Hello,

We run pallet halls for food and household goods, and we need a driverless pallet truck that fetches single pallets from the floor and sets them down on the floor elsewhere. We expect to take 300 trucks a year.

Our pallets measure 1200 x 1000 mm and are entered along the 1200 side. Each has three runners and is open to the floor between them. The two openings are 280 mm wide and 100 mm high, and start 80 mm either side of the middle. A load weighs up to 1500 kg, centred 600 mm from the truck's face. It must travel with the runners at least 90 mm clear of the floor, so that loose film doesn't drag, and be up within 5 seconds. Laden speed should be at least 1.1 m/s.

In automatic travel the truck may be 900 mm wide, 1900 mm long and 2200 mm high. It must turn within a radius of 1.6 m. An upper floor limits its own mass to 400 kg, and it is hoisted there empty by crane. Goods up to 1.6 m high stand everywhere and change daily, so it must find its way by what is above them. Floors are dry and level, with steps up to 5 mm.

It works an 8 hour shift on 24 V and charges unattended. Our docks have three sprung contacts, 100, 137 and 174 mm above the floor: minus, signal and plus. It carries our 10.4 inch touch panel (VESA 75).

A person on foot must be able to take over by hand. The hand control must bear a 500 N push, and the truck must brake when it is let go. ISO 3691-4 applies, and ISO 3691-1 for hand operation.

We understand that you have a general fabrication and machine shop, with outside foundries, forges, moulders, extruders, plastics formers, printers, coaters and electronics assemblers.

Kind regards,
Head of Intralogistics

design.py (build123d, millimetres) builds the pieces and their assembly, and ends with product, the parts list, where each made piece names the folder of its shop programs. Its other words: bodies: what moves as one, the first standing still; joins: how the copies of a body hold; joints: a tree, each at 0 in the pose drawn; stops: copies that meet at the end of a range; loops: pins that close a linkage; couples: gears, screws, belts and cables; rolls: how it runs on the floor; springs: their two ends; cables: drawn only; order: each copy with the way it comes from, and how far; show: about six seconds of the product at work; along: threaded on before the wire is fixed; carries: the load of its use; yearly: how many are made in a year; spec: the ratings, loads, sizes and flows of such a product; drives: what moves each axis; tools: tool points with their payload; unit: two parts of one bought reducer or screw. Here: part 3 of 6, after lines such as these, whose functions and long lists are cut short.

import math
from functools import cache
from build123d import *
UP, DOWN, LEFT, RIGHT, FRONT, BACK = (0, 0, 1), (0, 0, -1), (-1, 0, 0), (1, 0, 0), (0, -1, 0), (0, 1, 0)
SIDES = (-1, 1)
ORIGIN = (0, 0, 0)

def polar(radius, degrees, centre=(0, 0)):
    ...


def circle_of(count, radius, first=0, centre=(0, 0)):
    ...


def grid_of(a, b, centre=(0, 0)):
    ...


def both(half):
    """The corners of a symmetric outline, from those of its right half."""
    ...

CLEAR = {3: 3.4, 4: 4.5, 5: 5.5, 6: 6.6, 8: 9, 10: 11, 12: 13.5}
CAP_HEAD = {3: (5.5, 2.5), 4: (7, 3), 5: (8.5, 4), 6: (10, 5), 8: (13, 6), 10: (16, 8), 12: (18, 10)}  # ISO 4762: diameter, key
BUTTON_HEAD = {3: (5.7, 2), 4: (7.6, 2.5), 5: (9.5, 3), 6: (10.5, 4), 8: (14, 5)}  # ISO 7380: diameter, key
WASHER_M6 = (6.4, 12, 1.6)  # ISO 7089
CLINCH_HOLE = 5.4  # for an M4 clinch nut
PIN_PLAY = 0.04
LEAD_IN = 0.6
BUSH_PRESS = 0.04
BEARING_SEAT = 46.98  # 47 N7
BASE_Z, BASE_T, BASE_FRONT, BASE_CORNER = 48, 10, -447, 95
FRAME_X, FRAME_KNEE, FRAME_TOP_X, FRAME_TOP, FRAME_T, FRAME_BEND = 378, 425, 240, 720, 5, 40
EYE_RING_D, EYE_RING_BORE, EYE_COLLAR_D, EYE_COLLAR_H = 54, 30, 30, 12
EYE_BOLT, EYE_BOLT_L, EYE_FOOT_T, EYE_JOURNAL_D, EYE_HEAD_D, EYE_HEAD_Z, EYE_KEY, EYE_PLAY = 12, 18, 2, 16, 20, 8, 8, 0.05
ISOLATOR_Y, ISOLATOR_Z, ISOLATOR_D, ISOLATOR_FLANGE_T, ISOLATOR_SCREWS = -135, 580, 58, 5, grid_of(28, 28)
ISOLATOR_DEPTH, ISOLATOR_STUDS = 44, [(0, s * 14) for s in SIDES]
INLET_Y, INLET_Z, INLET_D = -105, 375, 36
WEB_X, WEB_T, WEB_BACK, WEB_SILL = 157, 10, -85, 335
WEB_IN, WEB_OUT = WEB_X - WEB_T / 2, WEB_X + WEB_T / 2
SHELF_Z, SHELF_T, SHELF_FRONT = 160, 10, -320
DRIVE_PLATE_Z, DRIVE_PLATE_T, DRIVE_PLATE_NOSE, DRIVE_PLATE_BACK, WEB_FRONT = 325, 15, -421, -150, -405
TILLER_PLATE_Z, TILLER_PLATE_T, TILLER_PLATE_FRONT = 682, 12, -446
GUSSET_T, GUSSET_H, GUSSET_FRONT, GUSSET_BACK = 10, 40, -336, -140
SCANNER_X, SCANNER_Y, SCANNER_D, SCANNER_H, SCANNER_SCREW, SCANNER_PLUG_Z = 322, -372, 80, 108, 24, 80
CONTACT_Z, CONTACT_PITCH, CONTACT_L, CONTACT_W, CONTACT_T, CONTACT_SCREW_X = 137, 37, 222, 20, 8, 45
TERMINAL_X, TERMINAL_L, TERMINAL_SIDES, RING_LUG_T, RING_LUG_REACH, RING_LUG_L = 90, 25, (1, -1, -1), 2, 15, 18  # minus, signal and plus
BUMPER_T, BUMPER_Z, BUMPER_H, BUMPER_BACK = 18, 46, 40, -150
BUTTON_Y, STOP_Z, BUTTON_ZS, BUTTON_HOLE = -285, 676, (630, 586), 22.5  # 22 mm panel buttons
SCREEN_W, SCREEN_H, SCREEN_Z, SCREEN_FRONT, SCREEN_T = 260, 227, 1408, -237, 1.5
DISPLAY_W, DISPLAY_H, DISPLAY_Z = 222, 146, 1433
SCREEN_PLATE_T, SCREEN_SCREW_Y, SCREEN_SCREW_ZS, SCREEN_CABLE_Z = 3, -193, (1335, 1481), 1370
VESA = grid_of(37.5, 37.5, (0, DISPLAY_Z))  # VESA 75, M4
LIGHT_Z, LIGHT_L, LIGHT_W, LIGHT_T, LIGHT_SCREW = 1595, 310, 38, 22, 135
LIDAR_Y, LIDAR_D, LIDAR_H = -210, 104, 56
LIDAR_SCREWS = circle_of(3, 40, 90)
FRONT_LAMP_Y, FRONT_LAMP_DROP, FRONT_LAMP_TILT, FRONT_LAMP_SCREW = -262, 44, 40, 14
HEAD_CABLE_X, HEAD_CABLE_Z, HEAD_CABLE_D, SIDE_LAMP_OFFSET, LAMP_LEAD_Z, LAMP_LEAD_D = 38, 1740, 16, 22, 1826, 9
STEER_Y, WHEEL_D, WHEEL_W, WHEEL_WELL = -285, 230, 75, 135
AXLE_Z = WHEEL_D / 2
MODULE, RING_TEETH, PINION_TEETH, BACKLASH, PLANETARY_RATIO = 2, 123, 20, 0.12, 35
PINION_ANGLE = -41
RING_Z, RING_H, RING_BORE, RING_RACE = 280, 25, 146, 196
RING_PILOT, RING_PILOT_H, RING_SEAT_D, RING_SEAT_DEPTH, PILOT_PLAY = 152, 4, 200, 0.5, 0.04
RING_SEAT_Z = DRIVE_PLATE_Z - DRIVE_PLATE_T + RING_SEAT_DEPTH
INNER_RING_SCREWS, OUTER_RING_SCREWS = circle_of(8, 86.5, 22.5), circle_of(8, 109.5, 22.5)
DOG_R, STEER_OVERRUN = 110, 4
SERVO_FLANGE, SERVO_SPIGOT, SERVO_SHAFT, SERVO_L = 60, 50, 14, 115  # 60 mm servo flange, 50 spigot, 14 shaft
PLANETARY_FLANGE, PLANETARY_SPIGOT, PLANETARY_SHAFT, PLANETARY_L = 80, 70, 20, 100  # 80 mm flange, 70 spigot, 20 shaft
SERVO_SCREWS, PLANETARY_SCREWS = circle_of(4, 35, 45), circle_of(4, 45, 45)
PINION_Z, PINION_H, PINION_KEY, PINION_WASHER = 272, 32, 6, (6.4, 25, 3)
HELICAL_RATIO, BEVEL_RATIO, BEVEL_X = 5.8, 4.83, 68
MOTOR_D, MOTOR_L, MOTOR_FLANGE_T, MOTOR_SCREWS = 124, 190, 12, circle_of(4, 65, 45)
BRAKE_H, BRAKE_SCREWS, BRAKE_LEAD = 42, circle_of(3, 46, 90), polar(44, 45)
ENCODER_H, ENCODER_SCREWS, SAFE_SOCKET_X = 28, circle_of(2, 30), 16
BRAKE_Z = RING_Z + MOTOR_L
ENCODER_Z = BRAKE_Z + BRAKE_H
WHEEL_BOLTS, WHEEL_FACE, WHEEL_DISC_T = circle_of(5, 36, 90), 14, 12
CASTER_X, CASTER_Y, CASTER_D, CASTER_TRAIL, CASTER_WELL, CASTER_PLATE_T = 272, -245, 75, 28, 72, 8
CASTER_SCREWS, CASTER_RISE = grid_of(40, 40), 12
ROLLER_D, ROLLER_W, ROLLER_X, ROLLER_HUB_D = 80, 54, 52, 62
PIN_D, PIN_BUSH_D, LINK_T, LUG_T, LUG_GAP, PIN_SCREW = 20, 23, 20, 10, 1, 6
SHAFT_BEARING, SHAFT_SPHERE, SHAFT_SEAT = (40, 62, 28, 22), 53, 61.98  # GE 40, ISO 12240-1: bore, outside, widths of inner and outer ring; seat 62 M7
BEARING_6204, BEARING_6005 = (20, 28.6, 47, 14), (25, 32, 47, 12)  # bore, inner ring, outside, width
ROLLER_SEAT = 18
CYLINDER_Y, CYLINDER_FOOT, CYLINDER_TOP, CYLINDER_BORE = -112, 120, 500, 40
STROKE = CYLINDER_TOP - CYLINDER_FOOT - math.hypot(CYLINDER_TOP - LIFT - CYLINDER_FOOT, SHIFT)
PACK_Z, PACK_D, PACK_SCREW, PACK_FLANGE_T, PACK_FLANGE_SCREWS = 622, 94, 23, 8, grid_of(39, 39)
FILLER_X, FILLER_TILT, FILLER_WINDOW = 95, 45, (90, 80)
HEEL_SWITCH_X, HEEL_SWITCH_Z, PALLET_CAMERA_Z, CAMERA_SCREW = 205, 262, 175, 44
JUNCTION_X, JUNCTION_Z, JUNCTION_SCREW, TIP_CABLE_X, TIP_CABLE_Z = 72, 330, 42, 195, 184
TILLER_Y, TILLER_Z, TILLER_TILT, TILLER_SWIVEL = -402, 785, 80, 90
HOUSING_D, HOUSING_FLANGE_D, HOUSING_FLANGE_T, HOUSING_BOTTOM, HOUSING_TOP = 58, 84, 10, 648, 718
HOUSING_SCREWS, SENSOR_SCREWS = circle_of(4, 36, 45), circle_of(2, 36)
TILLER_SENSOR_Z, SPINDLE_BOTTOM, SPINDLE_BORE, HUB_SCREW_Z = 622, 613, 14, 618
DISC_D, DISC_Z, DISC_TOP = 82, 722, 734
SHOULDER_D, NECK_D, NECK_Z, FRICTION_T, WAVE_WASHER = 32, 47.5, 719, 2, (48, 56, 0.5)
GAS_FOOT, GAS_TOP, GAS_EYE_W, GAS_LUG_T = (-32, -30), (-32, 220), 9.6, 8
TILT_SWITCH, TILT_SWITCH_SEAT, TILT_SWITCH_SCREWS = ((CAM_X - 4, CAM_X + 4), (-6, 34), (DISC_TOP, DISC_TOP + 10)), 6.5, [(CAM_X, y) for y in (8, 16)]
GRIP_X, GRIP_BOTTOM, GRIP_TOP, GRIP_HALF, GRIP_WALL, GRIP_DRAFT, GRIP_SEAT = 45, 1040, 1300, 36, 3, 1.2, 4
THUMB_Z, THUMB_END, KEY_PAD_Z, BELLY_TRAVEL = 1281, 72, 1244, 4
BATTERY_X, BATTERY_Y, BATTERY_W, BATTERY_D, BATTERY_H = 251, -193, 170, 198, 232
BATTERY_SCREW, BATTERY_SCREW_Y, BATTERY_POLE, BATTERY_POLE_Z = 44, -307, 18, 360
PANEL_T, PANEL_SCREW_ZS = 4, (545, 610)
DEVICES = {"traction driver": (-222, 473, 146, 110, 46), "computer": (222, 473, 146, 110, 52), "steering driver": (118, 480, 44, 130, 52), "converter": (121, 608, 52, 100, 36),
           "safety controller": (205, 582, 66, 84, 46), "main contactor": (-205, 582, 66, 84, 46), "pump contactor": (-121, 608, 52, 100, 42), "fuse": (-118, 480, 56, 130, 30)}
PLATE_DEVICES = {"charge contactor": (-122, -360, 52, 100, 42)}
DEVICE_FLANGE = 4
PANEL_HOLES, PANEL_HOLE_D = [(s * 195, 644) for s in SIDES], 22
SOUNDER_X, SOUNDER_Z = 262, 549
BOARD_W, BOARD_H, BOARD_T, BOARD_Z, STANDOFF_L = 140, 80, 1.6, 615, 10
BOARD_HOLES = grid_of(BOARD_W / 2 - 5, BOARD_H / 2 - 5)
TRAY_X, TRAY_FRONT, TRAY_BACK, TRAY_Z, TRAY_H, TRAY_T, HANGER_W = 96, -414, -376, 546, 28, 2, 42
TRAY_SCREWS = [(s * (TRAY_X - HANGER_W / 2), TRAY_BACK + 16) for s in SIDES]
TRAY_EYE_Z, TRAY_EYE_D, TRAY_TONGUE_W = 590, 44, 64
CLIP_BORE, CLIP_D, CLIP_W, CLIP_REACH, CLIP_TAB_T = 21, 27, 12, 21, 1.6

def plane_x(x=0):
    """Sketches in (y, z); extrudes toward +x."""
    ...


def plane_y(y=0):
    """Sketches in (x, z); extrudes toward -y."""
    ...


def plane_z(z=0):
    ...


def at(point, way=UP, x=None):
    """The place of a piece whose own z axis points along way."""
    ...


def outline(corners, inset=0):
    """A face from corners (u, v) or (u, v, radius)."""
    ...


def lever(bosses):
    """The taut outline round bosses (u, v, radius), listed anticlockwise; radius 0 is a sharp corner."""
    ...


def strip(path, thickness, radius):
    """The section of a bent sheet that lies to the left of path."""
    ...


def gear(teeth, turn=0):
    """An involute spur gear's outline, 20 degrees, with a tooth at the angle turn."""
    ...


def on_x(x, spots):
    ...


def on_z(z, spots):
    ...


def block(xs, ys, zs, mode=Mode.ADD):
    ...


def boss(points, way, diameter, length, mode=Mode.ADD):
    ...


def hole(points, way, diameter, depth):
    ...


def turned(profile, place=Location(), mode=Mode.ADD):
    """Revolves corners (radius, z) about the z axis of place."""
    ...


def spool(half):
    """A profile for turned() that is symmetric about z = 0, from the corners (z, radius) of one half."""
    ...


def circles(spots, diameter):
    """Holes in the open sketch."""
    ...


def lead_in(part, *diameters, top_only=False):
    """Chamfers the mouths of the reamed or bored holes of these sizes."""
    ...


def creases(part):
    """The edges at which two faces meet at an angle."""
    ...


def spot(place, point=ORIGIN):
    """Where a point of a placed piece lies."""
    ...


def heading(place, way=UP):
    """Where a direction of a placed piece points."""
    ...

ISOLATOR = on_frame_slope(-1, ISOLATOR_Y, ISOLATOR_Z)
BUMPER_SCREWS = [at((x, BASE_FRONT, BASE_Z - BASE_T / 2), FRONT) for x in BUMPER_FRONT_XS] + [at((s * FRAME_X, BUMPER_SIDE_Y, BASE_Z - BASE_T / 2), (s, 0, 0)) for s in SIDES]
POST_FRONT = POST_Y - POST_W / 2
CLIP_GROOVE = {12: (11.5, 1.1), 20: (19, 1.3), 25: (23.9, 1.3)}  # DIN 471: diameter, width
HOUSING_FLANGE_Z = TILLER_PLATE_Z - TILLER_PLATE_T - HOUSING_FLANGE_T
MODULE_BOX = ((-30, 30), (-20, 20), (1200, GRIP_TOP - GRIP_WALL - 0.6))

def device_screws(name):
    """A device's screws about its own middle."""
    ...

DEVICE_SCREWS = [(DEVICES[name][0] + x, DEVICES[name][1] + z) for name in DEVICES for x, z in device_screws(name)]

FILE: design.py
PANEL_SCREWS = [(s * WEB_X, z) for s in SIDES for z in PANEL_SCREW_ZS]
ISOLATOR_LEADS = [spot(ISOLATOR, (*p, -ISOLATOR_DEPTH - 9)) for p in ISOLATOR_STUDS]
PANEL_WAYS = PANEL_HOLES + [(x, z) for x, _, z in ISOLATOR_LEADS]


@cache
def make_electrical_panel():
    with BuildPart() as panel:
        with BuildSketch():
            add(outline(both([(88, 562, 20), (88, 410, 5), (325, 410, 8), (325, 470, 20), (232, 665, 10)])))
            circles(DEVICE_SCREWS, 4)
            circles(PANEL_SCREWS, CLEAR[6])
            circles(PANEL_WAYS, PANEL_HOLE_D)
            with Locations(*((s * (WEB_OUT + GUSSET_T / 2), TILLER_PLATE_Z - TILLER_PLATE_T) for s in SIDES)):  # slots for the tiller's gussets
                RectangleRounded(GUSSET_T + 4, 2 * GUSSET_H + 6, 3, mode=Mode.SUBTRACT)
            circles([(SOUNDER_X, SOUNDER_Z)], BUTTON_HOLE)
            circles([(x, BOARD_Z + z) for x, z in BOARD_HOLES], 4.2)
        extrude(amount=PANEL_T)
    return panel.part


@cache
def make_loom_tray():
    """Hangs from the tiller plate. The leads are tied down through its slots, and its tongue carries the eye."""
    t, top, tongue = TRAY_T, TILLER_PLATE_Z - TILLER_PLATE_T, TRAY_TONGUE_W / 2
    trough = [(TRAY_FRONT, TRAY_Z + TRAY_H), (TRAY_FRONT, TRAY_Z), (TRAY_BACK, TRAY_Z)]
    with BuildPart() as tray:
        for x, width, wall in ((0, 2 * TRAY_X, [(TRAY_BACK, TRAY_Z + TRAY_H)]), (0, TRAY_TONGUE_W, [(TRAY_BACK, TRAY_EYE_Z - t), (STEER_Y + tongue, TRAY_EYE_Z - t)]),
                               *((x, HANGER_W, [(TRAY_BACK, top - t), (y + 10, top - t)]) for x, y in TRAY_SCREWS)):
            with BuildSketch(plane_x(x)):
                add(strip(trough + wall, t, t))
            extrude(amount=width / 2, both=True)
        fillet(tray.edges().filter_by(Axis.Z).group_by(Axis.Y)[-1], tongue - 2)
        hole([(0, STEER_Y, TRAY_EYE_Z)], DOWN, TRAY_EYE_D, t)
        hole(on_z(top, TRAY_SCREWS), DOWN, CLINCH_HOLE, t)
        with BuildSketch(plane_z(TRAY_Z)):
            with Locations(*grid_of(TRAY_X - 20, 7, (0, (TRAY_FRONT + TRAY_BACK) / 2))):
                SlotOverall(8, 3)
        extrude(amount=t, mode=Mode.SUBTRACT)
    return tray.part


@cache
def make_io_board():
    with BuildPart() as board:
        with BuildSketch():
            Rectangle(BOARD_W, BOARD_H)
            circles(BOARD_HOLES, 3.2)
        extrude(amount=BOARD_T)
    return board.part


# ---------------------------------------------------------------- Standard parts

def hexagon(flats, z, height, mode=Mode.ADD):
    add(plane_z(z) * Solid.extrude(outline(circle_of(6, flats / math.sqrt(3))), (0, 0, height)), mode=mode)


@cache
def make_screw(standard, size, length):
    r = size / 2
    shank = [(0, -length), (r - min(0.6, 0.12 * size), -length), (r, min(0.6, 0.12 * size) - length)]
    with BuildPart() as screw:
        if standard == "ISO4762":
            (head, key), top = CAP_HEAD[size], size
            turned(shank + [(r, 0), (head / 2, 0), (head / 2, 0.9 * top), (0.45 * head, top), (0, top)])
        elif standard == "ISO7380":
            (head, key), top = BUTTON_HEAD[size], 0.55 * size
            turned(shank + [(r, 0), (head / 2, 0), (head / 2, 0.15 * top), (0.42 * head, 0.55 * top), (0.24 * head + 0.3, top), (0, top)])
        elif standard == "ISO10642":
            key, top = BUTTON_HEAD[size][1], 0
            turned(shank + [(r, -0.62 * size), (1.12 * size, 0), (0, 0)])
        elif standard == "ISO4026":
            key, top = size / 2, 0
            turned(shank + [(r, 0), (0, 0)])
        else:  # thread-forming pan head
            key, top = 2.5, 0.75 * size
            turned([(0, -length), (0.4, -length), (r, 0.8 * size - length), (r, 0), (0.94 * size, 0), (0.94 * size, 0.55 * top), (0.65 * size, top), (0, top)])
        hexagon(key, top - 0.45 * size, size, Mode.SUBTRACT)
    return screw.part


@cache
def make_nut(size, flats, height):
    with BuildPart() as nut:
        hexagon(flats, 0, height)
        hole([ORIGIN], UP, size, height)
    return nut.part


def ring(bore, outside, low, high):
    with BuildPart() as part:
        turned([(bore / 2, low), (outside / 2, low), (outside / 2, high), (bore / 2, high)])
    return part.part


@cache
def make_washer(bore, outside, thickness):
    return ring(bore, outside, 0, thickness)


@cache
def make_bush(bore, outside, length):
    """A wrapped bronze bush with a PTFE lining, about its own middle."""
    return ring(bore, outside + BUSH_PRESS, -length / 2, length / 2)


@cache
def make_ball_ring():
    """A spherical plain bearing's inner ring, about its own middle."""
    bore, _, width, _ = SHAFT_BEARING
    with BuildPart() as inner:
        Sphere(SHAFT_SPHERE / 2)
        Box(SHAFT_SPHERE + 2, SHAFT_SPHERE + 2, width, mode=Mode.INTERSECT)
        Cylinder(bore / 2, width, mode=Mode.SUBTRACT)
        lead_in(inner, bore)
    return inner.part


@cache
def make_socket_ring():
    """Its lined outer ring."""
    with BuildPart() as outer:
        Cylinder(SHAFT_BEARING[1] / 2, SHAFT_BEARING[3])
        Sphere(SHAFT_SPHERE / 2 + 0.03, mode=Mode.SUBTRACT)
    return outer.part


@cache
def make_inner_ring(bearing):
    return ring(bearing[0], bearing[1], 0, bearing[3])


@cache
def make_outer_ring(bearing):
    with BuildPart() as outer:
        add(ring(bearing[2] - 7, bearing[2], 0, bearing[3]))
        add(ring(bearing[1] + 0.1, bearing[2] - 1, 0.3, bearing[3] - 0.3))
    return outer.part


@cache
def make_circlip(shaft):
    groove, width = CLIP_GROOVE[shaft]
    lugs = [polar(groove / 2 + 0.09 * shaft, s * 12) for s in SIDES]
    with BuildPart() as clip:
        with BuildSketch():
            with Locations((-0.03 * shaft, 0)):
                Circle(groove / 2 + 0.09 * shaft)
            with Locations(*lugs):
                Circle(0.1 * shaft)
            circles(lugs, 0.09 * shaft)
            circles([(0, 0)], groove)
            with Locations((shaft / 2, 0)):
                Rectangle(shaft, 0.05 * shaft, mode=Mode.SUBTRACT)
        extrude(amount=width - 0.1)
    return clip.part


@cache
def make_grommet(size, wall):
    """The panel's face is z = 0."""
    bore, r, lip = size / 2 - 1.25, size / 2, size / 2 + 1.5
    with BuildPart() as grommet:
        turned([(bore, 1.5), (lip, 1.5), (lip, 0), (r, 0), (r, -wall), (lip - 0.5, -wall), (r, -wall - 1.5), (bore, -wall - 1.5)])
    return grommet.part


@cache
def make_cable_clip():  # DIN 3016
    """Stands on z = 0; its loop runs along x."""
    with BuildPart() as clip:
        with BuildSketch():
            add(lever([(CLIP_W / 2, 0, 0), (0, CLIP_REACH, CLIP_W / 2), (-CLIP_W / 2, 0, 0)]))
            circles([(0, CLIP_REACH)], CLEAR[5])
        extrude(amount=CLIP_TAB_T)
        boss([(-CLIP_W / 2, 0, (CLIP_D + CLIP_TAB_T) / 2)], RIGHT, CLIP_D, CLIP_W)
        hole([(-CLIP_W / 2, 0, (CLIP_D + CLIP_TAB_T) / 2)], RIGHT, CLIP_BORE, CLIP_W)
    return clip.part


@cache
def make_clinch_nut():
    with BuildPart() as nut:
        turned([(2, -0.9), (2.7, -0.9), (2.7, 0), (3.95, 0), (3.95, 2), (2, 2)])
    return nut.part


@cache
def make_standoff():
    return ring(3, 4.2, 0, STANDOFF_L)


@cache
def make_dowel(diameter, length):
    with BuildPart() as dowel:
        boss([ORIGIN], UP, diameter, length)
        chamfer(dowel.edges().filter_by(GeomType.CIRCLE), 0.6)
    return dowel.part


@cache
def make_wave_washer():
    """Three waves, drawn 0.2 into the friction ring."""
    bore, outside, t = WAVE_WASHER
    rise = DISC_Z - HOUSING_TOP - FRICTION_T + 0.2 - t
    rims = [Edge.make_spline([(*polar(d / 2, a), rise * (1 + math.cos(math.radians(3 * a))) / 2 - 0.2) for a in range(0, 360, 10)], periodic=True) for d in (bore, outside)]
    with BuildPart() as washer:
        add(Solid.extrude(Face.make_surface_from_curves(*rims), (0, 0, t)))
    return washer.part


@cache
def make_terminal_pillar():
    """Its shoulder, z = 0, bears on the contact bar, so that the current passes no plastic and no steel."""
    with BuildPart() as pillar:
        hexagon(10, 0, TERMINAL_L)
        boss([ORIGIN], DOWN, 6, CONTACT_T)
        hole([(0, 0, TERMINAL_L)], DOWN, 6, 12)
    return pillar.part


@cache
def make_ring_lug():
    with BuildPart() as lug:
        with BuildSketch():
            add(lever([(0, 0, 7), (RING_LUG_REACH, 0, 5.5)]))
            circles([(0, 0)], WASHER_M6[0])
        extrude(amount=RING_LUG_T)
        boss([(RING_LUG_REACH, 0, 0)], UP, 9, RING_LUG_L)
    return lug.part

@cache
def make_shoulder_screw():  # ISO 7379, 8 x 10, M6
    with BuildPart() as screw:
        turned([(0, -21), (3, -21), (3, -10), (3.98, -10), (3.98, 0), (6.5, 0), (6.5, 5.5), (0, 5.5)])
        hexagon(4, 2.5, 3, Mode.SUBTRACT)
    return screw.part


@cache
def make_lifting_eye():
    """The ring of a swivel eye bolt, EN 1677-1. It turns on its tightened bolt into the line of the sling."""
    collar, low = EYE_COLLAR_D / 2, EYE_FOOT_T + EYE_PLAY
    with BuildPart() as eye:
        with Locations(at((0, 0, EYE_RING_D / 2), RIGHT)):
            Torus((EYE_RING_D + EYE_RING_BORE) / 4, (EYE_RING_D - EYE_RING_BORE) / 4)
        split(bisect_by=plane_z(low))
        turned([(0, low), (collar, low), (collar, EYE_HEAD_Z), (collar - 3, EYE_COLLAR_H), (0, EYE_COLLAR_H)])
        hole([ORIGIN], UP, EYE_JOURNAL_D + 2 * EYE_PLAY, EYE_HEAD_Z)
        hole([(0, 0, EYE_HEAD_Z - EYE_PLAY)], UP, EYE_HEAD_D + 1, EYE_RING_BORE / 2)
    return eye.part


@cache
def make_eye_bolt():
    """The swivel eye's captive bolt. Its foot bears on the frame at z = 0, and leaves the ring free."""
    with BuildPart() as bolt:
        boss([ORIGIN], DOWN, EYE_BOLT, EYE_BOLT_L)
        chamfer(bolt.edges().sort_by(Axis.Z)[0], LEAD_IN)
        boss([ORIGIN], UP, EYE_COLLAR_D, EYE_FOOT_T)
        boss([ORIGIN], UP, EYE_JOURNAL_D, EYE_HEAD_Z)
        boss([(0, 0, EYE_HEAD_Z)], UP, EYE_HEAD_D, EYE_COLLAR_H - EYE_HEAD_Z)
        hexagon(EYE_KEY, EYE_COLLAR_H / 2, EYE_COLLAR_H, Mode.SUBTRACT)
    return bolt.part


# ---------------------------------------------------------------- Bought drive unit, about the steering axis

WHEEL_AXIS = at((0, 0, AXLE_Z), RIGHT)
GEAR_Z = (245, 262)
CASE_BEARINGS = {"wheel": (35, 62, 37, 55), "tail": (25, 47, 94, 109), "bevel": (20, 42, 0, 15)}  # bore, outside, from, to
BEVEL_BEARING_ZS = (178, 229)


@cache
def make_gear_case():
    with BuildPart() as case:
        turned([(0, 240), (108, 240), (116, 248), (116, RING_Z), (0, RING_Z)])
        add(ring(RING_RACE - 12, RING_RACE + 0.1 - PILOT_PLAY, RING_Z, RING_Z + RING_PILOT_H))  # pilot in the slewing ring
        boss([(BEVEL_X, 0, 238)], UP, 126, 30)
        with BuildSketch(plane_x(42)):
            add(lever([(0, AXLE_Z, 64), (42, 242, 0), (-42, 242, 0)]))
        extrude(amount=70)
        turned([(0, 28), (37, 28), (37, 42), (0, 42)], WHEEL_AXIS)
        turned([(0, 28), (26, 28), (26, 37), (31, 37), (31, 55), (58, 55), (58, 94), (23.5, 94), (23.5, 109), (0, 109)], WHEEL_AXIS, Mode.SUBTRACT)
        turned([(0, 160), (16, 160), (16, BEVEL_BEARING_ZS[0]), (21, BEVEL_BEARING_ZS[0]), (21, 244), (59.5, 244), (59.5, 263), (0, 263)], Pos(BEVEL_X, 0), Mode.SUBTRACT)
        turned([(0, 244), (13.6, 244), (13.6, RING_Z - 4), (25, RING_Z - 4), (25, RING_Z), (0, RING_Z)], mode=Mode.SUBTRACT)
        hole(on_z(RING_Z, OUTER_RING_SCREWS), DOWN, 8, 16)
        hole(on_z(RING_Z, MOTOR_SCREWS), DOWN, 6, 12)
    return case.part


@cache
def make_taper_bearing(name):
    bore, outside, low, high = CASE_BEARINGS[name]
    a, b = bore / 2 + 0.02, outside / 2
    with BuildPart() as bearing:
        turned([(a, low), (a + 4, low), (a + 4, low + 2), (b - 5, low + 2), (b - 5, low), (b, low), (b, high), (b - 3, high), (b - 3, high - 2), (a + 6, high - 2), (a + 6, high), (a, high)])
    return bearing.part


@cache
def make_hub_seal():
    with BuildPart() as seal:
        turned([(18.5, 29), (26.1, 29), (26.1, 36), (24, 36), (24, 31), (20, 31), (20, 35), (17.2, 35), (17.2, 33.5), (18.5, 32)])
    return seal.part


@cache
def make_wheel_shaft():
    """With its flange and crown wheel; lies along its own z."""
    with BuildPart() as shaft:
        turned([(0, 3), (19, 3), (20, 4), (20, WHEEL_FACE), (48, WHEEL_FACE), (48, 26), (17.5, 26), (17.5, 83), (41, 83), (41, 77.5), (57, 80.5), (57, 92), (16, 92), (16, 94), (12.5, 94), (12.5, 108), (0, 108)])
        hole(on_z(WHEEL_FACE, WHEEL_BOLTS), UP, 10, 12)
    return shaft.part


@cache
def make_bevel_shaft():
    with BuildPart() as shaft:
        turned([(0, 156), (9.2, 156), (12.2, 172), (10, 172), (10, 244), (14, 244), (14, GEAR_Z[0]), (57.8, GEAR_Z[0]), (57.8, GEAR_Z[1]), (0, GEAR_Z[1])])
    return shaft.part


def flatted(diameter, low, high, play=0, mode=Mode.ADD):
    """A shaft end, or its bore, with a flat 1 deep."""
    r = diameter / 2 + play
    add(Solid.make_cylinder(r, high - low, plane_z(low)) - Solid.make_box(r, 2 * r, high - low, Plane((r - 1, -r, low))), mode=mode)


@cache
def make_input_pinion():
    with BuildPart() as pinion:
        turned([(0, GEAR_Z[0]), (10, GEAR_Z[0]), (10, 263.5), (13.55, 263.5), (13.55, RING_Z - 4.5), (0, RING_Z - 4.5)])
        flatted(14, 256, RING_Z, mode=Mode.SUBTRACT)
    return pinion.part


MOTOR_BOX = ((-34, 34), (-86, -50), (400, 452))
MOTOR_GLANDS = [(x, -74, MOTOR_BOX[2][1]) for x in (-21, 0, 21)]


@cache
def make_traction_stator():
    flange, r = RING_Z + MOTOR_FLANGE_T, MOTOR_D / 2
    with BuildPart() as motor:
        turned([(10.03, RING_Z - 4), (24.97, RING_Z - 4), (24.97, RING_Z), (72, RING_Z), (72, flange), (r, flange), (r, BRAKE_Z - 3), (r - 3, BRAKE_Z), (10.03, BRAKE_Z),
                (10.03, 450), (36, 450), (36, 305), (10.03, 305)])
        hole(on_z(330, circle_of(24, r + 1)), UP, 8, 120)  # cooling flutes
        hole(on_z(flange, MOTOR_SCREWS), UP, 15, MOTOR_L)
        block(*MOTOR_BOX)
        boss(MOTOR_GLANDS, UP, 17, 14)
        hole(on_z(RING_Z, MOTOR_SCREWS), UP, CLEAR[6], MOTOR_FLANGE_T)
        hole(on_z(BRAKE_Z, BRAKE_SCREWS), DOWN, 5, 11)
    return motor.part


@cache
def make_traction_rotor():
    with BuildPart() as rotor:
        turned([(0, RING_Z - 4.5), (10, RING_Z - 4.5), (10, 305.2), (14, 305.2), (14, 320), (35.5, 320), (35.5, 435), (14, 435), (14, 449.8), (10, 449.8), (10, BRAKE_Z + 1), (0, BRAKE_Z + 1)])
        flatted(14, 257, RING_Z)
        flatted(16, BRAKE_Z, BRAKE_Z + 16)
        flatted(10, BRAKE_Z + 16, ENCODER_Z + 14)
    return rotor.part


@cache
def make_brake_body():
    with BuildPart() as brake:
        turned([(38, BRAKE_Z), (55, BRAKE_Z), (55, ENCODER_Z - 2), (53, ENCODER_Z), (9, ENCODER_Z), (9, BRAKE_Z + 11.2), (38, BRAKE_Z + 11.2)])
        boss([(*BRAKE_LEAD, ENCODER_Z)], UP, 10, 6)
        hole(on_z(BRAKE_Z, BRAKE_SCREWS), UP, CLEAR[5], BRAKE_H)
        hole(on_z(ENCODER_Z, ENCODER_SCREWS), DOWN, 4, 9)
    return brake.part


@cache
def make_brake_disc():
    with BuildPart() as disc:
        boss([(0, 0, BRAKE_Z + 1)], UP, 74, 10)
        flatted(16, BRAKE_Z, ENCODER_Z, 0.01, Mode.SUBTRACT)
    return disc.part


@cache
def make_encoder_body():
    with BuildPart() as encoder:
        with BuildSketch(plane_z(ENCODER_Z)):
            SlotOverall(72, 24)
            circles(ENCODER_SCREWS, CLEAR[4])
        extrude(amount=4)
        boss([(0, 0, ENCODER_Z)], UP, 46, ENCODER_H)
        boss([(0, 0, ENCODER_Z + ENCODER_H)], UP, 12, 10)  # M12 socket
        boss([(SAFE_SOCKET_X, 0, ENCODER_Z + ENCODER_H)], UP, 9, 10)  # M8 socket of the safe channels
        hole([(0, 0, ENCODER_Z)], UP, 17.2, 16.2)
    return encoder.part


@cache
def make_encoder_magnet():
    with BuildPart() as hub:
        boss([(0, 0, ENCODER_Z + 2)], UP, 17, 14)
        flatted(10, ENCODER_Z, ENCODER_Z + 14, 0.01, Mode.SUBTRACT)
    return hub.part


@cache
def make_wheel_centre():
    side, back = WHEEL_W / 2, WHEEL_FACE - WHEEL_DISC_T
    with BuildPart() as centre:
        turned([(20.02, back), (84, back, 8), (86, -side), (95, -side), (95, side), (86, side), (84, WHEEL_FACE, 8), (20.02, WHEEL_FACE)])
        hole(on_z(back, WHEEL_BOLTS), UP, CLEAR[10], WHEEL_DISC_T)
    return centre.part


@cache
def make_drive_tyre():
    with BuildPart() as tyre:
        turned(spool([(WHEEL_W / 2, 95), (WHEEL_W / 2 - 2, WHEEL_D / 2, 5)]))
    return tyre.part


RACE_Z = (290, 300)


@cache
def make_slewing_inner():
    r, top, pilot, tip = RING_RACE / 2, RING_SEAT_Z, (RING_PILOT - PILOT_PLAY) / 2, RING_SEAT_Z + RING_PILOT_H
    with BuildPart() as inner:
        turned([(RING_BORE / 2, top - RING_H), (r, top - RING_H), (r, RACE_Z[0]), (r + 3, sum(RACE_Z) / 2), (r, RACE_Z[1]), (r, top),
                (pilot, top), (pilot, tip - 1), (pilot - 1, tip), (RING_BORE / 2, tip)])
        hole(on_z(top, INNER_RING_SCREWS), DOWN, 8, 19)
    return inner.part


@cache
def make_slewing_outer():
    r, top = RING_RACE / 2 + 0.05, RING_Z + RING_H
    with BuildPart() as outer:
        with BuildSketch(plane_z(RING_Z)):
            add(gear(RING_TEETH, PINION_ANGLE))
        extrude(amount=RING_H - 3)
        boss([(0, 0, RING_Z)], UP, 238, RING_H)
        turned([(0, RING_Z), (r, RING_Z), (r, RACE_Z[0]), (r + 3, sum(RACE_Z) / 2), (r, RACE_Z[1]), (r, top), (0, top)], mode=Mode.SUBTRACT)
        hole(on_z(top, OUTER_RING_SCREWS), DOWN, CLEAR[8], RING_H)
        hole(on_z(top, OUTER_RING_SCREWS), DOWN, 14, 9)
        hole([(0, DOG_R, top)], DOWN, 6, 13)
    return outer.part


PINION_DROP = DRIVE_PLATE_Z - PINION_Z
SERVO_FLANGE_T = 8


@cache
def make_planetary_case():
    spigot, r, top = (PLANETARY_SPIGOT - PILOT_PLAY) / 2, PLANETARY_FLANGE / 2 - 0.5, PLANETARY_L
    with BuildPart() as case:
        with BuildSketch():
            RectangleRounded(PLANETARY_FLANGE, PLANETARY_FLANGE, 5)
            circles(PLANETARY_SCREWS, CLEAR[6])
        extrude(amount=SERVO_FLANGE_T)
        turned([(0, -17), (spigot - 1, -17), (spigot, -16), (spigot, 0), (r, 0), (r, top), (0, top)])
        turned([(0, -17), (15.03, -17), (15.03, 39.9), (30, 39.9), (30, 71), (12.05, 71), (12.05, top - 3), (SERVO_SPIGOT / 2, top - 3), (SERVO_SPIGOT / 2, top), (0, top)], mode=Mode.SUBTRACT)
        hole(on_z(top, SERVO_SCREWS), DOWN, 5, 12)
    return case.part


@cache
def make_planetary_output():
    shoulder, r = PINION_H - PINION_DROP, PLANETARY_SHAFT / 2 - 0.005
    with BuildPart() as shaft:
        turned([(0, 0.5 - PINION_DROP), (r, 0.5 - PINION_DROP), (r, shoulder), (15, shoulder), (15, 40), (29.5, 40), (29.5, 70.8), (7.1, 70.8), (7.1, 42), (0, 42)])
        block((0, r + 2.5), (0.01 - PINION_KEY / 2, PINION_KEY / 2 - 0.01), (2 - PINION_DROP, shoulder - 2))
        hole([(0, 0, -PINION_DROP)], UP, 6, 17)
    return shaft.part


@cache
def make_planetary_sun():
    with BuildPart() as sun:
        turned([(0, 42.2), (7, 42.2), (7, 72), (12, 72), (12, PLANETARY_L - 3.5), (0, PLANETARY_L - 3.5)])
        flatted(SERVO_SHAFT, PLANETARY_L - 25, PLANETARY_L, 0.01, Mode.SUBTRACT)
    return sun.part


SERVO_PLUGS = [(0, SERVO_FLANGE / 2, z) for z in (70, 102)]


@cache
def make_servo_stator():
    with BuildPart() as motor:
        with BuildSketch():
            RectangleRounded(SERVO_FLANGE, SERVO_FLANGE, 5)
        extrude(amount=SERVO_L)
        boss([ORIGIN], DOWN, SERVO_SPIGOT - 0.06, 3)
        hole(on_z(SERVO_FLANGE_T, circle_of(4, 37.5, 45)), UP, 17, SERVO_L)
        hole(on_z(0, SERVO_SCREWS), UP, CLEAR[5], SERVO_FLANGE_T)
        turned([(0, -3), (8.03, -3), (8.03, 14), (16, 14), (16, 84), (5.03, 84), (5.03, 104), (0, 104)], mode=Mode.SUBTRACT)
        boss(SERVO_PLUGS, BACK, 14, 8)  # power and encoder sockets
    return motor.part


@cache
def make_servo_rotor():
    with BuildPart() as rotor:
        turned([(0, -3.5), (8, -3.5), (8, 14.2), (15.5, 14.2), (15.5, 83.8), (5, 83.8), (5, 103), (0, 103)])
        flatted(SERVO_SHAFT, -24, 0)
    return rotor.part


CASTER_TOP, CASTER_RACE, CASTER_SEAT, CASTER_COLLAR = SHELF_Z - SHELF_T, 96, 100, (125, 131)
CASTER_SPRING_L = CASTER_TOP - CASTER_PLATE_T - CASTER_SEAT


@cache
def make_caster_head():
    """Plate and spring can."""
    mouth, low, high = CASTER_SEAT + CASTER_RISE + 2, CASTER_COLLAR[0], CASTER_COLLAR[1] + CASTER_RISE
    with BuildPart() as head:
        with BuildSketch(plane_z(CASTER_TOP - CASTER_PLATE_T)):
            RectangleRounded(100, 100, 10)
            circles(CASTER_SCREWS, CLEAR[8])
        extrude(amount=CASTER_PLATE_T)
        boss([(0, 0, mouth)], UP, 72, CASTER_TOP - mouth)
        add(ring(38, 52, mouth, CASTER_SEAT + CASTER_SPRING_L), mode=Mode.SUBTRACT)
        turned([(0, mouth), (9.05, mouth), (9.05, low), (13.05, low), (13.05, high), (0, high)], mode=Mode.SUBTRACT)
    return head.part


@cache
def make_caster_plunger():
    """Slides in the head against the spring, and carries the fork's swivel."""
    low, high = CASTER_COLLAR
    with BuildPart() as plunger:
        turned([(4.05, CASTER_RACE), (34, CASTER_RACE), (34, CASTER_SEAT), (9, CASTER_SEAT), (9, low), (13, low), (13, high), (0, high), (0, 110), (6.55, 110), (6.55, 104), (4.05, 104)])
    return plunger.part


@cache
def make_caster_spring():
    """Wire 5, 20 N/mm, 65 free: it gives way at 460 N and takes 700 N at full travel, which leaves most of the weight on the drive wheel."""
    return ring(40, 50, 0, CASTER_SPRING_L)


@cache
def make_caster_fork():
    axle = (CASTER_TRAIL, CASTER_D / 2)
    with BuildPart() as fork:
        turned([(0, 86), (36, 86), (36, CASTER_RACE - 0.05), (4, CASTER_RACE - 0.05), (4, 104.1), (6.5, 104.1), (6.5, 109.5), (0, 109.5)])
        for s in SIDES:
            with BuildSketch(plane_x(s * 21.5)):
                add(lever([(-26, 90, 0), (*axle, 14), (26, 90, 0)]))
            extrude(amount=3, both=True)
        boss([(-28, *axle)], RIGHT, 15, 56)
    return fork.part


@cache
def make_caster_wheel():
    with BuildPart() as wheel:
        turned(spool([(18.3, 7.53), (18.3, 14), (16, 16), (16, 27), (18, 28), (18, CASTER_D / 2, 4)]))
    return wheel.part


@cache
def make_roller_hub():
    end, seat, r = ROLLER_W / 2, BEARING_SEAT / 2, ROLLER_HUB_D / 2
    with BuildPart() as hub:
        turned(spool([(end, r), (end, seat + 0.8), (end - 0.8, seat), (end - ROLLER_SEAT, seat), (end - ROLLER_SEAT, 20.5)]))
    return hub.part


@cache
def make_roller_tyre():
    end = ROLLER_W / 2
    with BuildPart() as tyre:
        turned(spool([(end, ROLLER_HUB_D / 2), (end, ROLLER_D / 2, 3)]))
    return tyre.part


# ---------------------------------------------------------------- Bought hydraulics and gas spring

CYLINDER_SPAN, GLAND_Z, PISTON_H, CYLINDER_PORT_Z = CYLINDER_TOP - CYLINDER_FOOT, 190, 30, 38


def eye(z, outside, width, bore, neck):
    """A flat eye across x, on a neck that reaches along z."""
    boss([(-width / 2, 0, z)], RIGHT, outside, width)
    block((-width / 2, width / 2), (-0.3 * outside, 0.3 * outside), (z, z + neck))
    hole([(-width, 0, z)], RIGHT, bore, 2 * width)


@cache
def make_cylinder_barrel():
    r, floor = CYLINDER_BORE / 2 + 0.03, GLAND_Z - PISTON_H - STROKE
    with BuildPart() as barrel:
        turned([(0, 27), (24, 27), (27.5, 31), (27.5, GLAND_Z + 32), (25, GLAND_Z + 35), (15.03, GLAND_Z + 35), (15.03, GLAND_Z), (r, GLAND_Z), (r, floor), (6, floor), (6, CYLINDER_PORT_Z - 5), (0, CYLINDER_PORT_Z - 5)])
        eye(0, 40, LINK_T, PIN_D + 0.02, 30)
        boss([(22, 0, CYLINDER_PORT_Z)], RIGHT, 22, 20)  # G1/4 port with burst valve
        hole([(0, 0, CYLINDER_PORT_Z)], RIGHT, 6, 42)
    return barrel.part


@cache
def make_cylinder_ram():
    with BuildPart() as ram:
        turned([(0, GLAND_Z - PISTON_H), (CYLINDER_BORE / 2, GLAND_Z - PISTON_H), (CYLINDER_BORE / 2, GLAND_Z), (15, GLAND_Z), (15, CYLINDER_SPAN - 32), (0, CYLINDER_SPAN - 32)])
        eye(CYLINDER_SPAN, 40, LINK_T, PIN_D + 0.02, -34)
    return ram.part


MANIFOLD_X, PACK_PORT = 22, (0, -36, -PACK_D / 2)
PUMP_POLES = [(x, -38, 0) for x in (-95, -125)]


@cache
def make_pack_manifold():
    """With the gear pump, the relief and check valves and the lowering valve's coil."""
    half = PACK_D / 2
    with BuildPart() as manifold:
        Box(2 * MANIFOLD_X, PACK_D, PACK_D)
        boss([(0, -half, 12)], FRONT, 34, 40)
        boss([(0, -half, -26)], FRONT, 19, 18)
        boss([PACK_PORT], DOWN, 17, 8)  # G1/4 pressure port
        hole([(0, half, s * PACK_SCREW) for s in SIDES], FRONT, 10, 19)
        for s in SIDES:
            hole(on_x(s * MANIFOLD_X, PACK_FLANGE_SCREWS), (-s, 0, 0), 5, 12)
    return manifold.part


def pack_flange(side):
    with BuildPart() as flange:
        with BuildSketch(plane_x(side * MANIFOLD_X)):
            RectangleRounded(PACK_D - 2, PACK_D - 2, 7)
            circles(PACK_FLANGE_SCREWS, CLEAR[5])
        extrude(amount=side * PACK_FLANGE_T)
    return flange.part


@cache
def make_pack_motor():
    with BuildPart() as motor:
        add(pack_flange(-1))
        turned([(0, MANIFOLD_X), (40, MANIFOLD_X), (40, 146, 8), (0, 146)], at(ORIGIN, LEFT))
        boss(PUMP_POLES, FRONT, 12, 16)
    return motor.part


@cache
def make_pack_tank():
    with BuildPart() as tank:
        add(pack_flange(1))
        turned([(0, MANIFOLD_X), (45, MANIFOLD_X), (45, 146, 12), (0, 146)], at(ORIGIN, RIGHT))
        boss([(FILLER_X, *polar(40, FILLER_TILT))], (0, *polar(1, FILLER_TILT)), 26, 10)  # filler and breather, which leans out toward the forks
        turned([(0, MANIFOLD_X), (42.5, MANIFOLD_X), (42.5, 143.5, 10), (0, 143.5)], at(ORIGIN, RIGHT), Mode.SUBTRACT)
    return tank.part


GAS_SPAN, GAS_TUBE_Z, GAS_PISTON = math.dist(GAS_FOOT, GAS_TOP), 100, 112
GAS_STROKE = GAS_SPAN - math.dist(GAS_FOOT, polar(math.hypot(*GAS_TOP), math.degrees(math.atan2(GAS_TOP[1], GAS_TOP[0])) + TILLER_TILT))


@cache
def make_gas_tube():
    with BuildPart() as tube:
        turned([(4.03, GAS_TUBE_Z), (9, GAS_TUBE_Z), (9, GAS_SPAN - 22, 3), (0, GAS_SPAN - 22), (0, GAS_PISTON + 92), (7.53, GAS_PISTON + 92), (7.53, GAS_PISTON - 3), (4.03, GAS_PISTON - 3)])
        eye(GAS_SPAN, 16, GAS_EYE_W, 8.04, -24)
    return tube.part


@cache
def make_gas_rod():
    with BuildPart() as rod:
        turned([(0, 12), (4, 12), (4, GAS_PISTON), (7.5, GAS_PISTON), (7.5, GAS_PISTON + 12), (0, GAS_PISTON + 12)])
        eye(0, 16, GAS_EYE_W, 8.04, 16)
    return rod.part


# ---------------------------------------------------------------- Bought electrics

BATTERY_FOOT_T = 6


@cache
def make_battery():
    front, screw = -BATTERY_D / 2, BATTERY_SCREW_Y - BATTERY_Y
    with BuildPart() as battery:
        with BuildSketch():
            RectangleRounded(BATTERY_W, BATTERY_D, 12)
        extrude(amount=BATTERY_H)
        chamfer(battery.edges().group_by(Axis.Z)[-1], 3)
        block((-BATTERY_SCREW - 9, BATTERY_SCREW + 9), (screw - 9, front), (0, BATTERY_FOOT_T))
        hole([(s * BATTERY_SCREW, screw, 0) for s in SIDES], UP, CLEAR[8], BATTERY_FOOT_T)
        boss([(s * BATTERY_POLE, front, BATTERY_POLE_Z - SHELF_Z) for s in SIDES], FRONT, 20, 12)
        boss([(0, front, BATTERY_POLE_Z - SHELF_Z - 40)], FRONT, 12, 12)  # CAN socket
        block((-45, 45), (-12, 12), (BATTERY_H - 22, BATTERY_H), Mode.SUBTRACT)  # grip
    return battery.part


def rows_of(xs, rows):
    """Terminals by name, from rows (y, diameter, names)."""
    return {name: (x, y, diameter) for y, diameter, names in rows for x, name in zip(xs, names) if name}


# Studs and sockets on each device's face: (x, y, diameter)
TERMINALS = {
    "traction driver": rows_of(range(-44, 45, 22), [(-32, 12, ("plus", "minus", "U", "V", "W"))])
                       | rows_of(range(-45, 46, 18), [(30, 12, ("battery", "bus", "torque off", "logic", "encoder", "brake"))]),
    "computer": rows_of(range(-44, 45, 22), [(-34, 12, ("steering", "tiller sensor", None, "nose camera", "battery")), (34, 12, ("supply", "board", "screen", "lidar", "pallet camera"))])
                | rows_of((-33, 33), [(48, 8, ("safety", "sounder"))]),
    "steering driver": rows_of((-11, 11), [(42, 13, ("plus", "minus")), (21, 11, ("logic", "torque off")), (0, 11, (None, "encoder")), (-21, 11, ("bus", "motor")), (-42, 11, ("left end", "right end"))]),
    "converter": rows_of((-15, 0, 15), [(24, 9, ("board", "plus", "safety")), (-24, 9, (None, "computer", "minus"))]),
    "safety controller": rows_of(range(-26, 27, 13), [(21, 9, ("supply", "left stop", "right stop", "brake out", "tilt switch")), (7, 9, ("lift enable", "main contactor", "mode", "encoder", "tiller")),
                                                      (-7, 9, ("traction", "socket pilot", "brake in", "left scanner", "right scanner")), (-21, 9, ("steering", "bus", "straight", None, "bumper"))]),
    "main contactor": rows_of((-16, 16), [(-12, 14, ("out", "in"))]) | {"coil": (0, 18, 8)},  # the coil's socket also has the mirror contact
    "pump contactor": rows_of((-13, 13), [(-18, 12, ("in", "out"))]) | {"coil": (0, 22, 8)},
    "charge contactor": rows_of((-13, 13), [(-26, 12, ("bars", "socket")), (0, 8, ("bars coil", "socket coil"))]) | {"out": (0, 26, 12)},
    "fuse": rows_of((-16, 0, 16), [(40, 14, ("main", None, None)), (14, 8, ("key", "steering in", "steering out")), (-12, 8, ("traction logic", "steering logic", "control")), (-40, 14, ("in", "charge", None))])
            | {"minus": (16, 40, 8)},  # the return of the key relay's coil
}
TERMINAL_H = 8


@cache
def make_device(name):
    _, _, width, height, depth = (DEVICES | PLATE_DEVICES)[name]
    with BuildPart() as device:
        with BuildSketch():
            RectangleRounded(width, height, 3)
            circles(device_screws(name), CLEAR[4])
        extrude(amount=DEVICE_FLANGE)
        with BuildSketch():
            RectangleRounded(*((width - 28, height) if width > 100 else (width, height - 24)), 4)
        extrude(amount=depth)
        if name == "computer":  # cooling fins
            for k in range(-5, 6):
                block((10 * k - 3, 10 * k + 3), (-22, 22), (depth - 10, depth), Mode.SUBTRACT)
        for x, y, diameter in TERMINALS[name].values():
            boss([(x, y, depth)], UP, diameter, TERMINAL_H)
    return device.part


@cache
def make_isolator():
    """Its flange lies on the frame's outside, z = 0; a padlock through the knob keeps it off."""
    with BuildPart() as isolator:
        with BuildSketch():
            RectangleRounded(72, 72, 8)
            circles(ISOLATOR_SCREWS, CLEAR[5])
        extrude(amount=ISOLATOR_FLANGE_T)
        turned([(0, -ISOLATOR_DEPTH), (ISOLATOR_D / 2, -ISOLATOR_DEPTH, 3), (ISOLATOR_D / 2, 0), (26, 0), (26, 9, 2), (0, 9)])
        boss(on_z(-ISOLATOR_DEPTH, ISOLATOR_STUDS), DOWN, 14, 15)
        with BuildSketch(plane_z(9)):
            SlotOverall(50, 12)
        extrude(amount=15)
        hole([(16, -6, 16)], BACK, 7, 12)
    return isolator.part


@cache
def make_scanner():
    r = SCANNER_D / 2
    with BuildPart() as scanner:
        turned([(0, 0), (r, 0), (r, 58), (29, 60), (36, SCANNER_H - 12), (r - 2, SCANNER_H - 12), (r - 2, SCANNER_H, 3), (0, SCANNER_H)])
        block((-24, 24), (-r, 0), (0, 58))
        boss([(0, -r, SCANNER_PLUG_Z - BASE_Z)], FRONT, 12, 8)  # M12 socket
        hole([(s * SCANNER_SCREW, 0, 0) for s in SIDES], UP, 5, 9)
    return scanner.part


BUMPER_SEAT = 8


@cache
def make_bumper():
    """Switch edge on its aluminium rail, bent to the base."""
    with BuildPart() as bumper:
        with BuildSketch(plane_z(BUMPER_Z)):
            add(strip(both([(FRAME_X, BUMPER_BACK), (FRAME_X, BASE_FRONT)]), BUMPER_T, BASE_CORNER))
        extrude(amount=BUMPER_H / 2, both=True)
        outer = lambda p: p.Y < BUMPER_BACK - 1 and math.hypot(max(abs(p.X) - FRAME_X + BASE_CORNER, 0), max(BASE_FRONT + BASE_CORNER - p.Y, 0)) > BASE_CORNER + 1
        fillet([e for e in creases(bumper.part) if outer(e @ 0.5)], 14)
        for place in BUMPER_SCREWS:
            hole([spot(place)], heading(place), CLEAR[5], BUMPER_T)
            hole([spot(place, (0, 0, BUMPER_SEAT))], heading(place), 10, BUMPER_T)
    return bumper.part


def panel_part(head, diameter=22, depth=34):
    """A button or socket that a ring nut holds in a panel; the panel's face is z = 0."""
    with BuildPart() as part:
        turned([(0, -depth), (diameter / 2 - 1, -depth), (diameter / 2 - 1, -14), (diameter / 2, -14), (diameter / 2, 0)] + head)
    return part.part


@cache
def make_push_button():
    return panel_part([(15, 0), (15, 10, 2), (11.5, 10), (11.5, 8), (11, 8), (11, 12, 1), (0, 12)])


@cache
def make_stop_button():
    return panel_part([(15, 0), (15, 6), (9, 8), (9, 13), (18, 13), (18, 24, 7), (0, 24)])


@cache
def make_key_switch():
    with BuildPart() as switch:
        add(panel_part([(14.5, 0), (14.5, 5, 2), (7, 5), (7, 8), (0, 8)]))
        block((-4, 4), (-1, 1), (2, 8), Mode.SUBTRACT)
    return switch.part


@cache
def make_sounder():
    return panel_part([(15, 0), (15, 12, 2), (4, 12), (4, 9), (0, 9)])


@cache
def make_charging_socket():
    return panel_part([(26, 0), (26, 4), (22, 4), (22, 14, 4), (0, 14)], INLET_D, 24)


@cache
def make_ring_nut(size):
    with BuildPart() as nut:
        add(ring(size, size + 7, 0, 5))
        hole(on_z(0, circle_of(8, size / 2 + 4.5)), UP, 4, 5)
    return nut.part


SENSOR_L = 40


@cache
def make_tip_sensor():  # M12 x 1
    with BuildPart() as sensor:
        turned([(0, -3), (7.5, -3), (8.5, -2), (8.5, 0), (6, 0), (6, SENSOR_L - 8), (4.5, SENSOR_L - 8), (4.5, SENSOR_L), (0, SENSOR_L)])
    return sensor.part


@cache
def make_collar_sensor(reach, plunger=0):  # M12 x 1
    """Screwed home on its hexagon, which bears on z = 0."""
    with BuildPart() as sensor:
        turned([(0, -reach), (6, -reach), (6, 14), (4.5, 14), (4.5, 22), (0, 22)])
        hexagon(17, 0, 6)
        if plunger:
            boss([(0, 0, -reach)], DOWN, 7, plunger)
    return sensor.part


@cache
def make_tilt_switch():
    """Lies on the spindle's disc, and looks up at the brake cam from under the pivot."""
    with BuildPart() as switch:
        block(*TILT_SWITCH)
        hole(on_z(DISC_TOP, TILT_SWITCH_SCREWS), UP, CLEAR[3], TILT_SWITCH_SEAT)
        hole(on_z(DISC_TOP + TILT_SWITCH_SEAT, TILT_SWITCH_SCREWS), UP, 6, 4)
    return switch.part


@cache
def make_depth_camera():
    """Looks along +z from z = 0."""
    with BuildPart() as camera:
        with BuildSketch():
            RectangleRounded(100, 25, 6)
        extrude(amount=-25)
        hole([(x, 0, 0) for x in (-24, -6, 24)], DOWN, 12, 1.5)
        hole([(s * CAMERA_SCREW, 0, 0) for s in SIDES], DOWN, 4, 10)
        boss([(50, 0, -14)], RIGHT, 9, 8)  # M8 socket
    return camera.part


JUNCTION_PORTS = [(0, y, 20) for y in (-26, -9, 9, 26)]


@cache
def make_junction_box():
    with BuildPart() as box:
        with BuildSketch():
            RectangleRounded(28, 2 * JUNCTION_SCREW + 12, 5)
            circles([(0, s * JUNCTION_SCREW) for s in SIDES], CLEAR[4])
        extrude(amount=4)
        block((-14, 14), (6 - JUNCTION_SCREW, JUNCTION_SCREW - 6), (0, 20))
        boss(JUNCTION_PORTS, UP, 10, 6)
    return box.part


@cache
def make_lidar():
    r = LIDAR_D / 2
    with BuildPart() as lidar:
        turned([(0, -12), (8, -12), (8, 0), (r, 0), (r, 14), (r - 3, 16), (r - 3, LIDAR_H - 10), (r, LIDAR_H - 8), (r, LIDAR_H, 3), (0, LIDAR_H)])
        hole(on_z(0, LIDAR_SCREWS), UP, 5, 10)
    return lidar.part


@cache
def make_side_lamp():
    """Swivels about y, and shines along -z."""
    with BuildPart() as lamp:
        turned([(0, -41), (15, -41), (15, -44), (20, -44), (20, -30), (18, -28), (18, 14, 5), (4, 14), (4, 19), (0, 19)], Pos(0, SIDE_LAMP_OFFSET))
        boss([ORIGIN], BACK, 18, SIDE_LAMP_OFFSET)
        hole([ORIGIN], BACK, 6, 12)
    return lamp.part


FRONT_LAMP_AXIS = Pos(0, 0, -FRONT_LAMP_DROP) * Rot(X=-FRONT_LAMP_TILT)


@cache
def make_front_lamp():
    """Hangs from z = 0."""
    with BuildPart() as lamp:
        turned([(0, -19), (23, -19), (23, -22), (28, -22), (28, 22, 12), (4, 22), (4, 26), (0, 26)], FRONT_LAMP_AXIS)
        block((-22, 22), (-9, 9), (-26, 0))
        hole([(s * FRONT_LAMP_SCREW, 0, 0) for s in SIDES], DOWN, 5, 10)
    return lamp.part


LIGHT_SEAT = 6


@cache
def make_light_bar():
    with BuildPart() as bar:
        block((-LIGHT_W / 2, LIGHT_W / 2), (-LIGHT_L / 2, LIGHT_L / 2), (0, LIGHT_T))
        fillet([e for e in bar.edges() if (e @ 0.5).Z > 1], 7)
        hole([(0, s * LIGHT_SCREW, 0) for s in SIDES], UP, CLEAR[3], LIGHT_T)
        hole([(0, s * LIGHT_SCREW, LIGHT_SEAT) for s in SIDES], UP, 6.5, LIGHT_T)
    return bar.part


SCREEN_DEPTH = POST_FRONT - SCREEN_PLATE_T - SCREEN_FRONT - SCREEN_T


@cache
def make_screen_body():
    """Stands on its back, z toward the operator."""
    with BuildPart() as body:
        with BuildSketch():
            RectangleRounded(240, 160, 5)
        extrude(amount=SCREEN_DEPTH - 2)
        hole([(x, z - DISPLAY_Z, 0) for x, z in VESA], UP, 4, 9)
        boss([(0, SCREEN_CABLE_Z - DISPLAY_Z, 0)], DOWN, 12, 4)  # M12 socket
    return body.part


@cache
def make_screen_glass():
    with BuildPart() as glass:
        with BuildSketch(plane_z(SCREEN_DEPTH - 2)):
            RectangleRounded(DISPLAY_W + 10, DISPLAY_H + 10, 3)
        extrude(amount=1.8)
    return glass.part


SENSOR_TOP, HUB_D = TILLER_SENSOR_Z + 20, 33

@cache
def make_tiller_sensor():
    with BuildPart() as sensor:
        add(ring(HUB_D + 0.1, 56, TILLER_SENSOR_Z, SENSOR_TOP))
        with BuildSketch(plane_z(SENSOR_TOP - 6)):
            SlotOverall(82, 10)
            circles([(0, 0)], 40)
        extrude(amount=6)
        boss(on_z(SENSOR_TOP, SENSOR_SCREWS), UP, 10, HOUSING_FLANGE_Z - SENSOR_TOP)
        hole(on_z(SENSOR_TOP - 6, SENSOR_SCREWS), UP, CLEAR[4], 30)
        boss([(0, 26, TILLER_SENSOR_Z + 10)], BACK, 10, 10)  # M8 socket
    return sensor.part


@cache
def make_tiller_sensor_hub():
    with BuildPart() as hub:
        add(ring(BEARING_6005[0] + PIN_PLAY, HUB_D, HUB_SCREW_Z - 4, SENSOR_TOP))
        hole([(0, 0, HUB_SCREW_Z)], RIGHT, 3, HUB_D)
    return hub.part


@cache
def make_control_module():
    with BuildPart() as module:
        block(*MODULE_BOX)
        hole([(-50, 0, THUMB_Z)], RIGHT, 10.06, 100)
        top = MODULE_BOX[2][1]
        turned([(0, top), (12.05, top), (12.05, top - 3), (14.05, top - 3), (14.05, top - 5 - BELLY_TRAVEL), (0, top - 5 - BELLY_TRAVEL)], mode=Mode.SUBTRACT)  # guide of the belly button
        boss([(0, 0, MODULE_BOX[2][0])], DOWN, 9, 8)  # M8 socket: CAN, and the contacts of the belly button
    return module.part


@cache
def make_belly_button():
    """The module's own spring holds it out."""
    top, under = MODULE_BOX[2][1], GRIP_TOP + BELLY_TRAVEL + 0.5
    with BuildPart() as button:
        with BuildSketch(plane_x()):
            add(outline([(-24, under), (42, under), (42, GRIP_TOP + 34, 14), (-24, GRIP_TOP + 20, 12)]))
        extrude(amount=34, both=True)
        fillet([e for e in creases(button.part) if (e @ 0.5).Z > under + 1], 9)
        turned([(0, top - 5), (14, top - 5), (14, top - 3), (12, top - 3), (12, under), (0, under)])
    return button.part


@cache
def make_key_pad():
    with BuildPart() as pad:
        with BuildSketch(plane_y(MODULE_BOX[1][0])):
            with Locations((0, KEY_PAD_Z)):
                RectangleRounded(58, 30, 6.5)
        extrude(amount=18)
        fillet(pad.edges().group_by(Axis.Y)[0], 2)
    return pad.part


@cache
def make_thumb_wheels():
    with BuildPart() as wheels:
        for s in SIDES:
            with BuildSketch(plane_x(s * (GRIP_X + 1 + THUMB_END) / 2)):
                add(lever([(0, THUMB_Z, 19), (-22, THUMB_Z + 14, 8)]))
            extrude(amount=(THUMB_END - GRIP_X - 1) / 2, both=True)
        fillet(creases(wheels.part), 3)
        boss([(-GRIP_X - 5, 0, THUMB_Z)], RIGHT, 10, 2 * GRIP_X + 10)
    return wheels.part
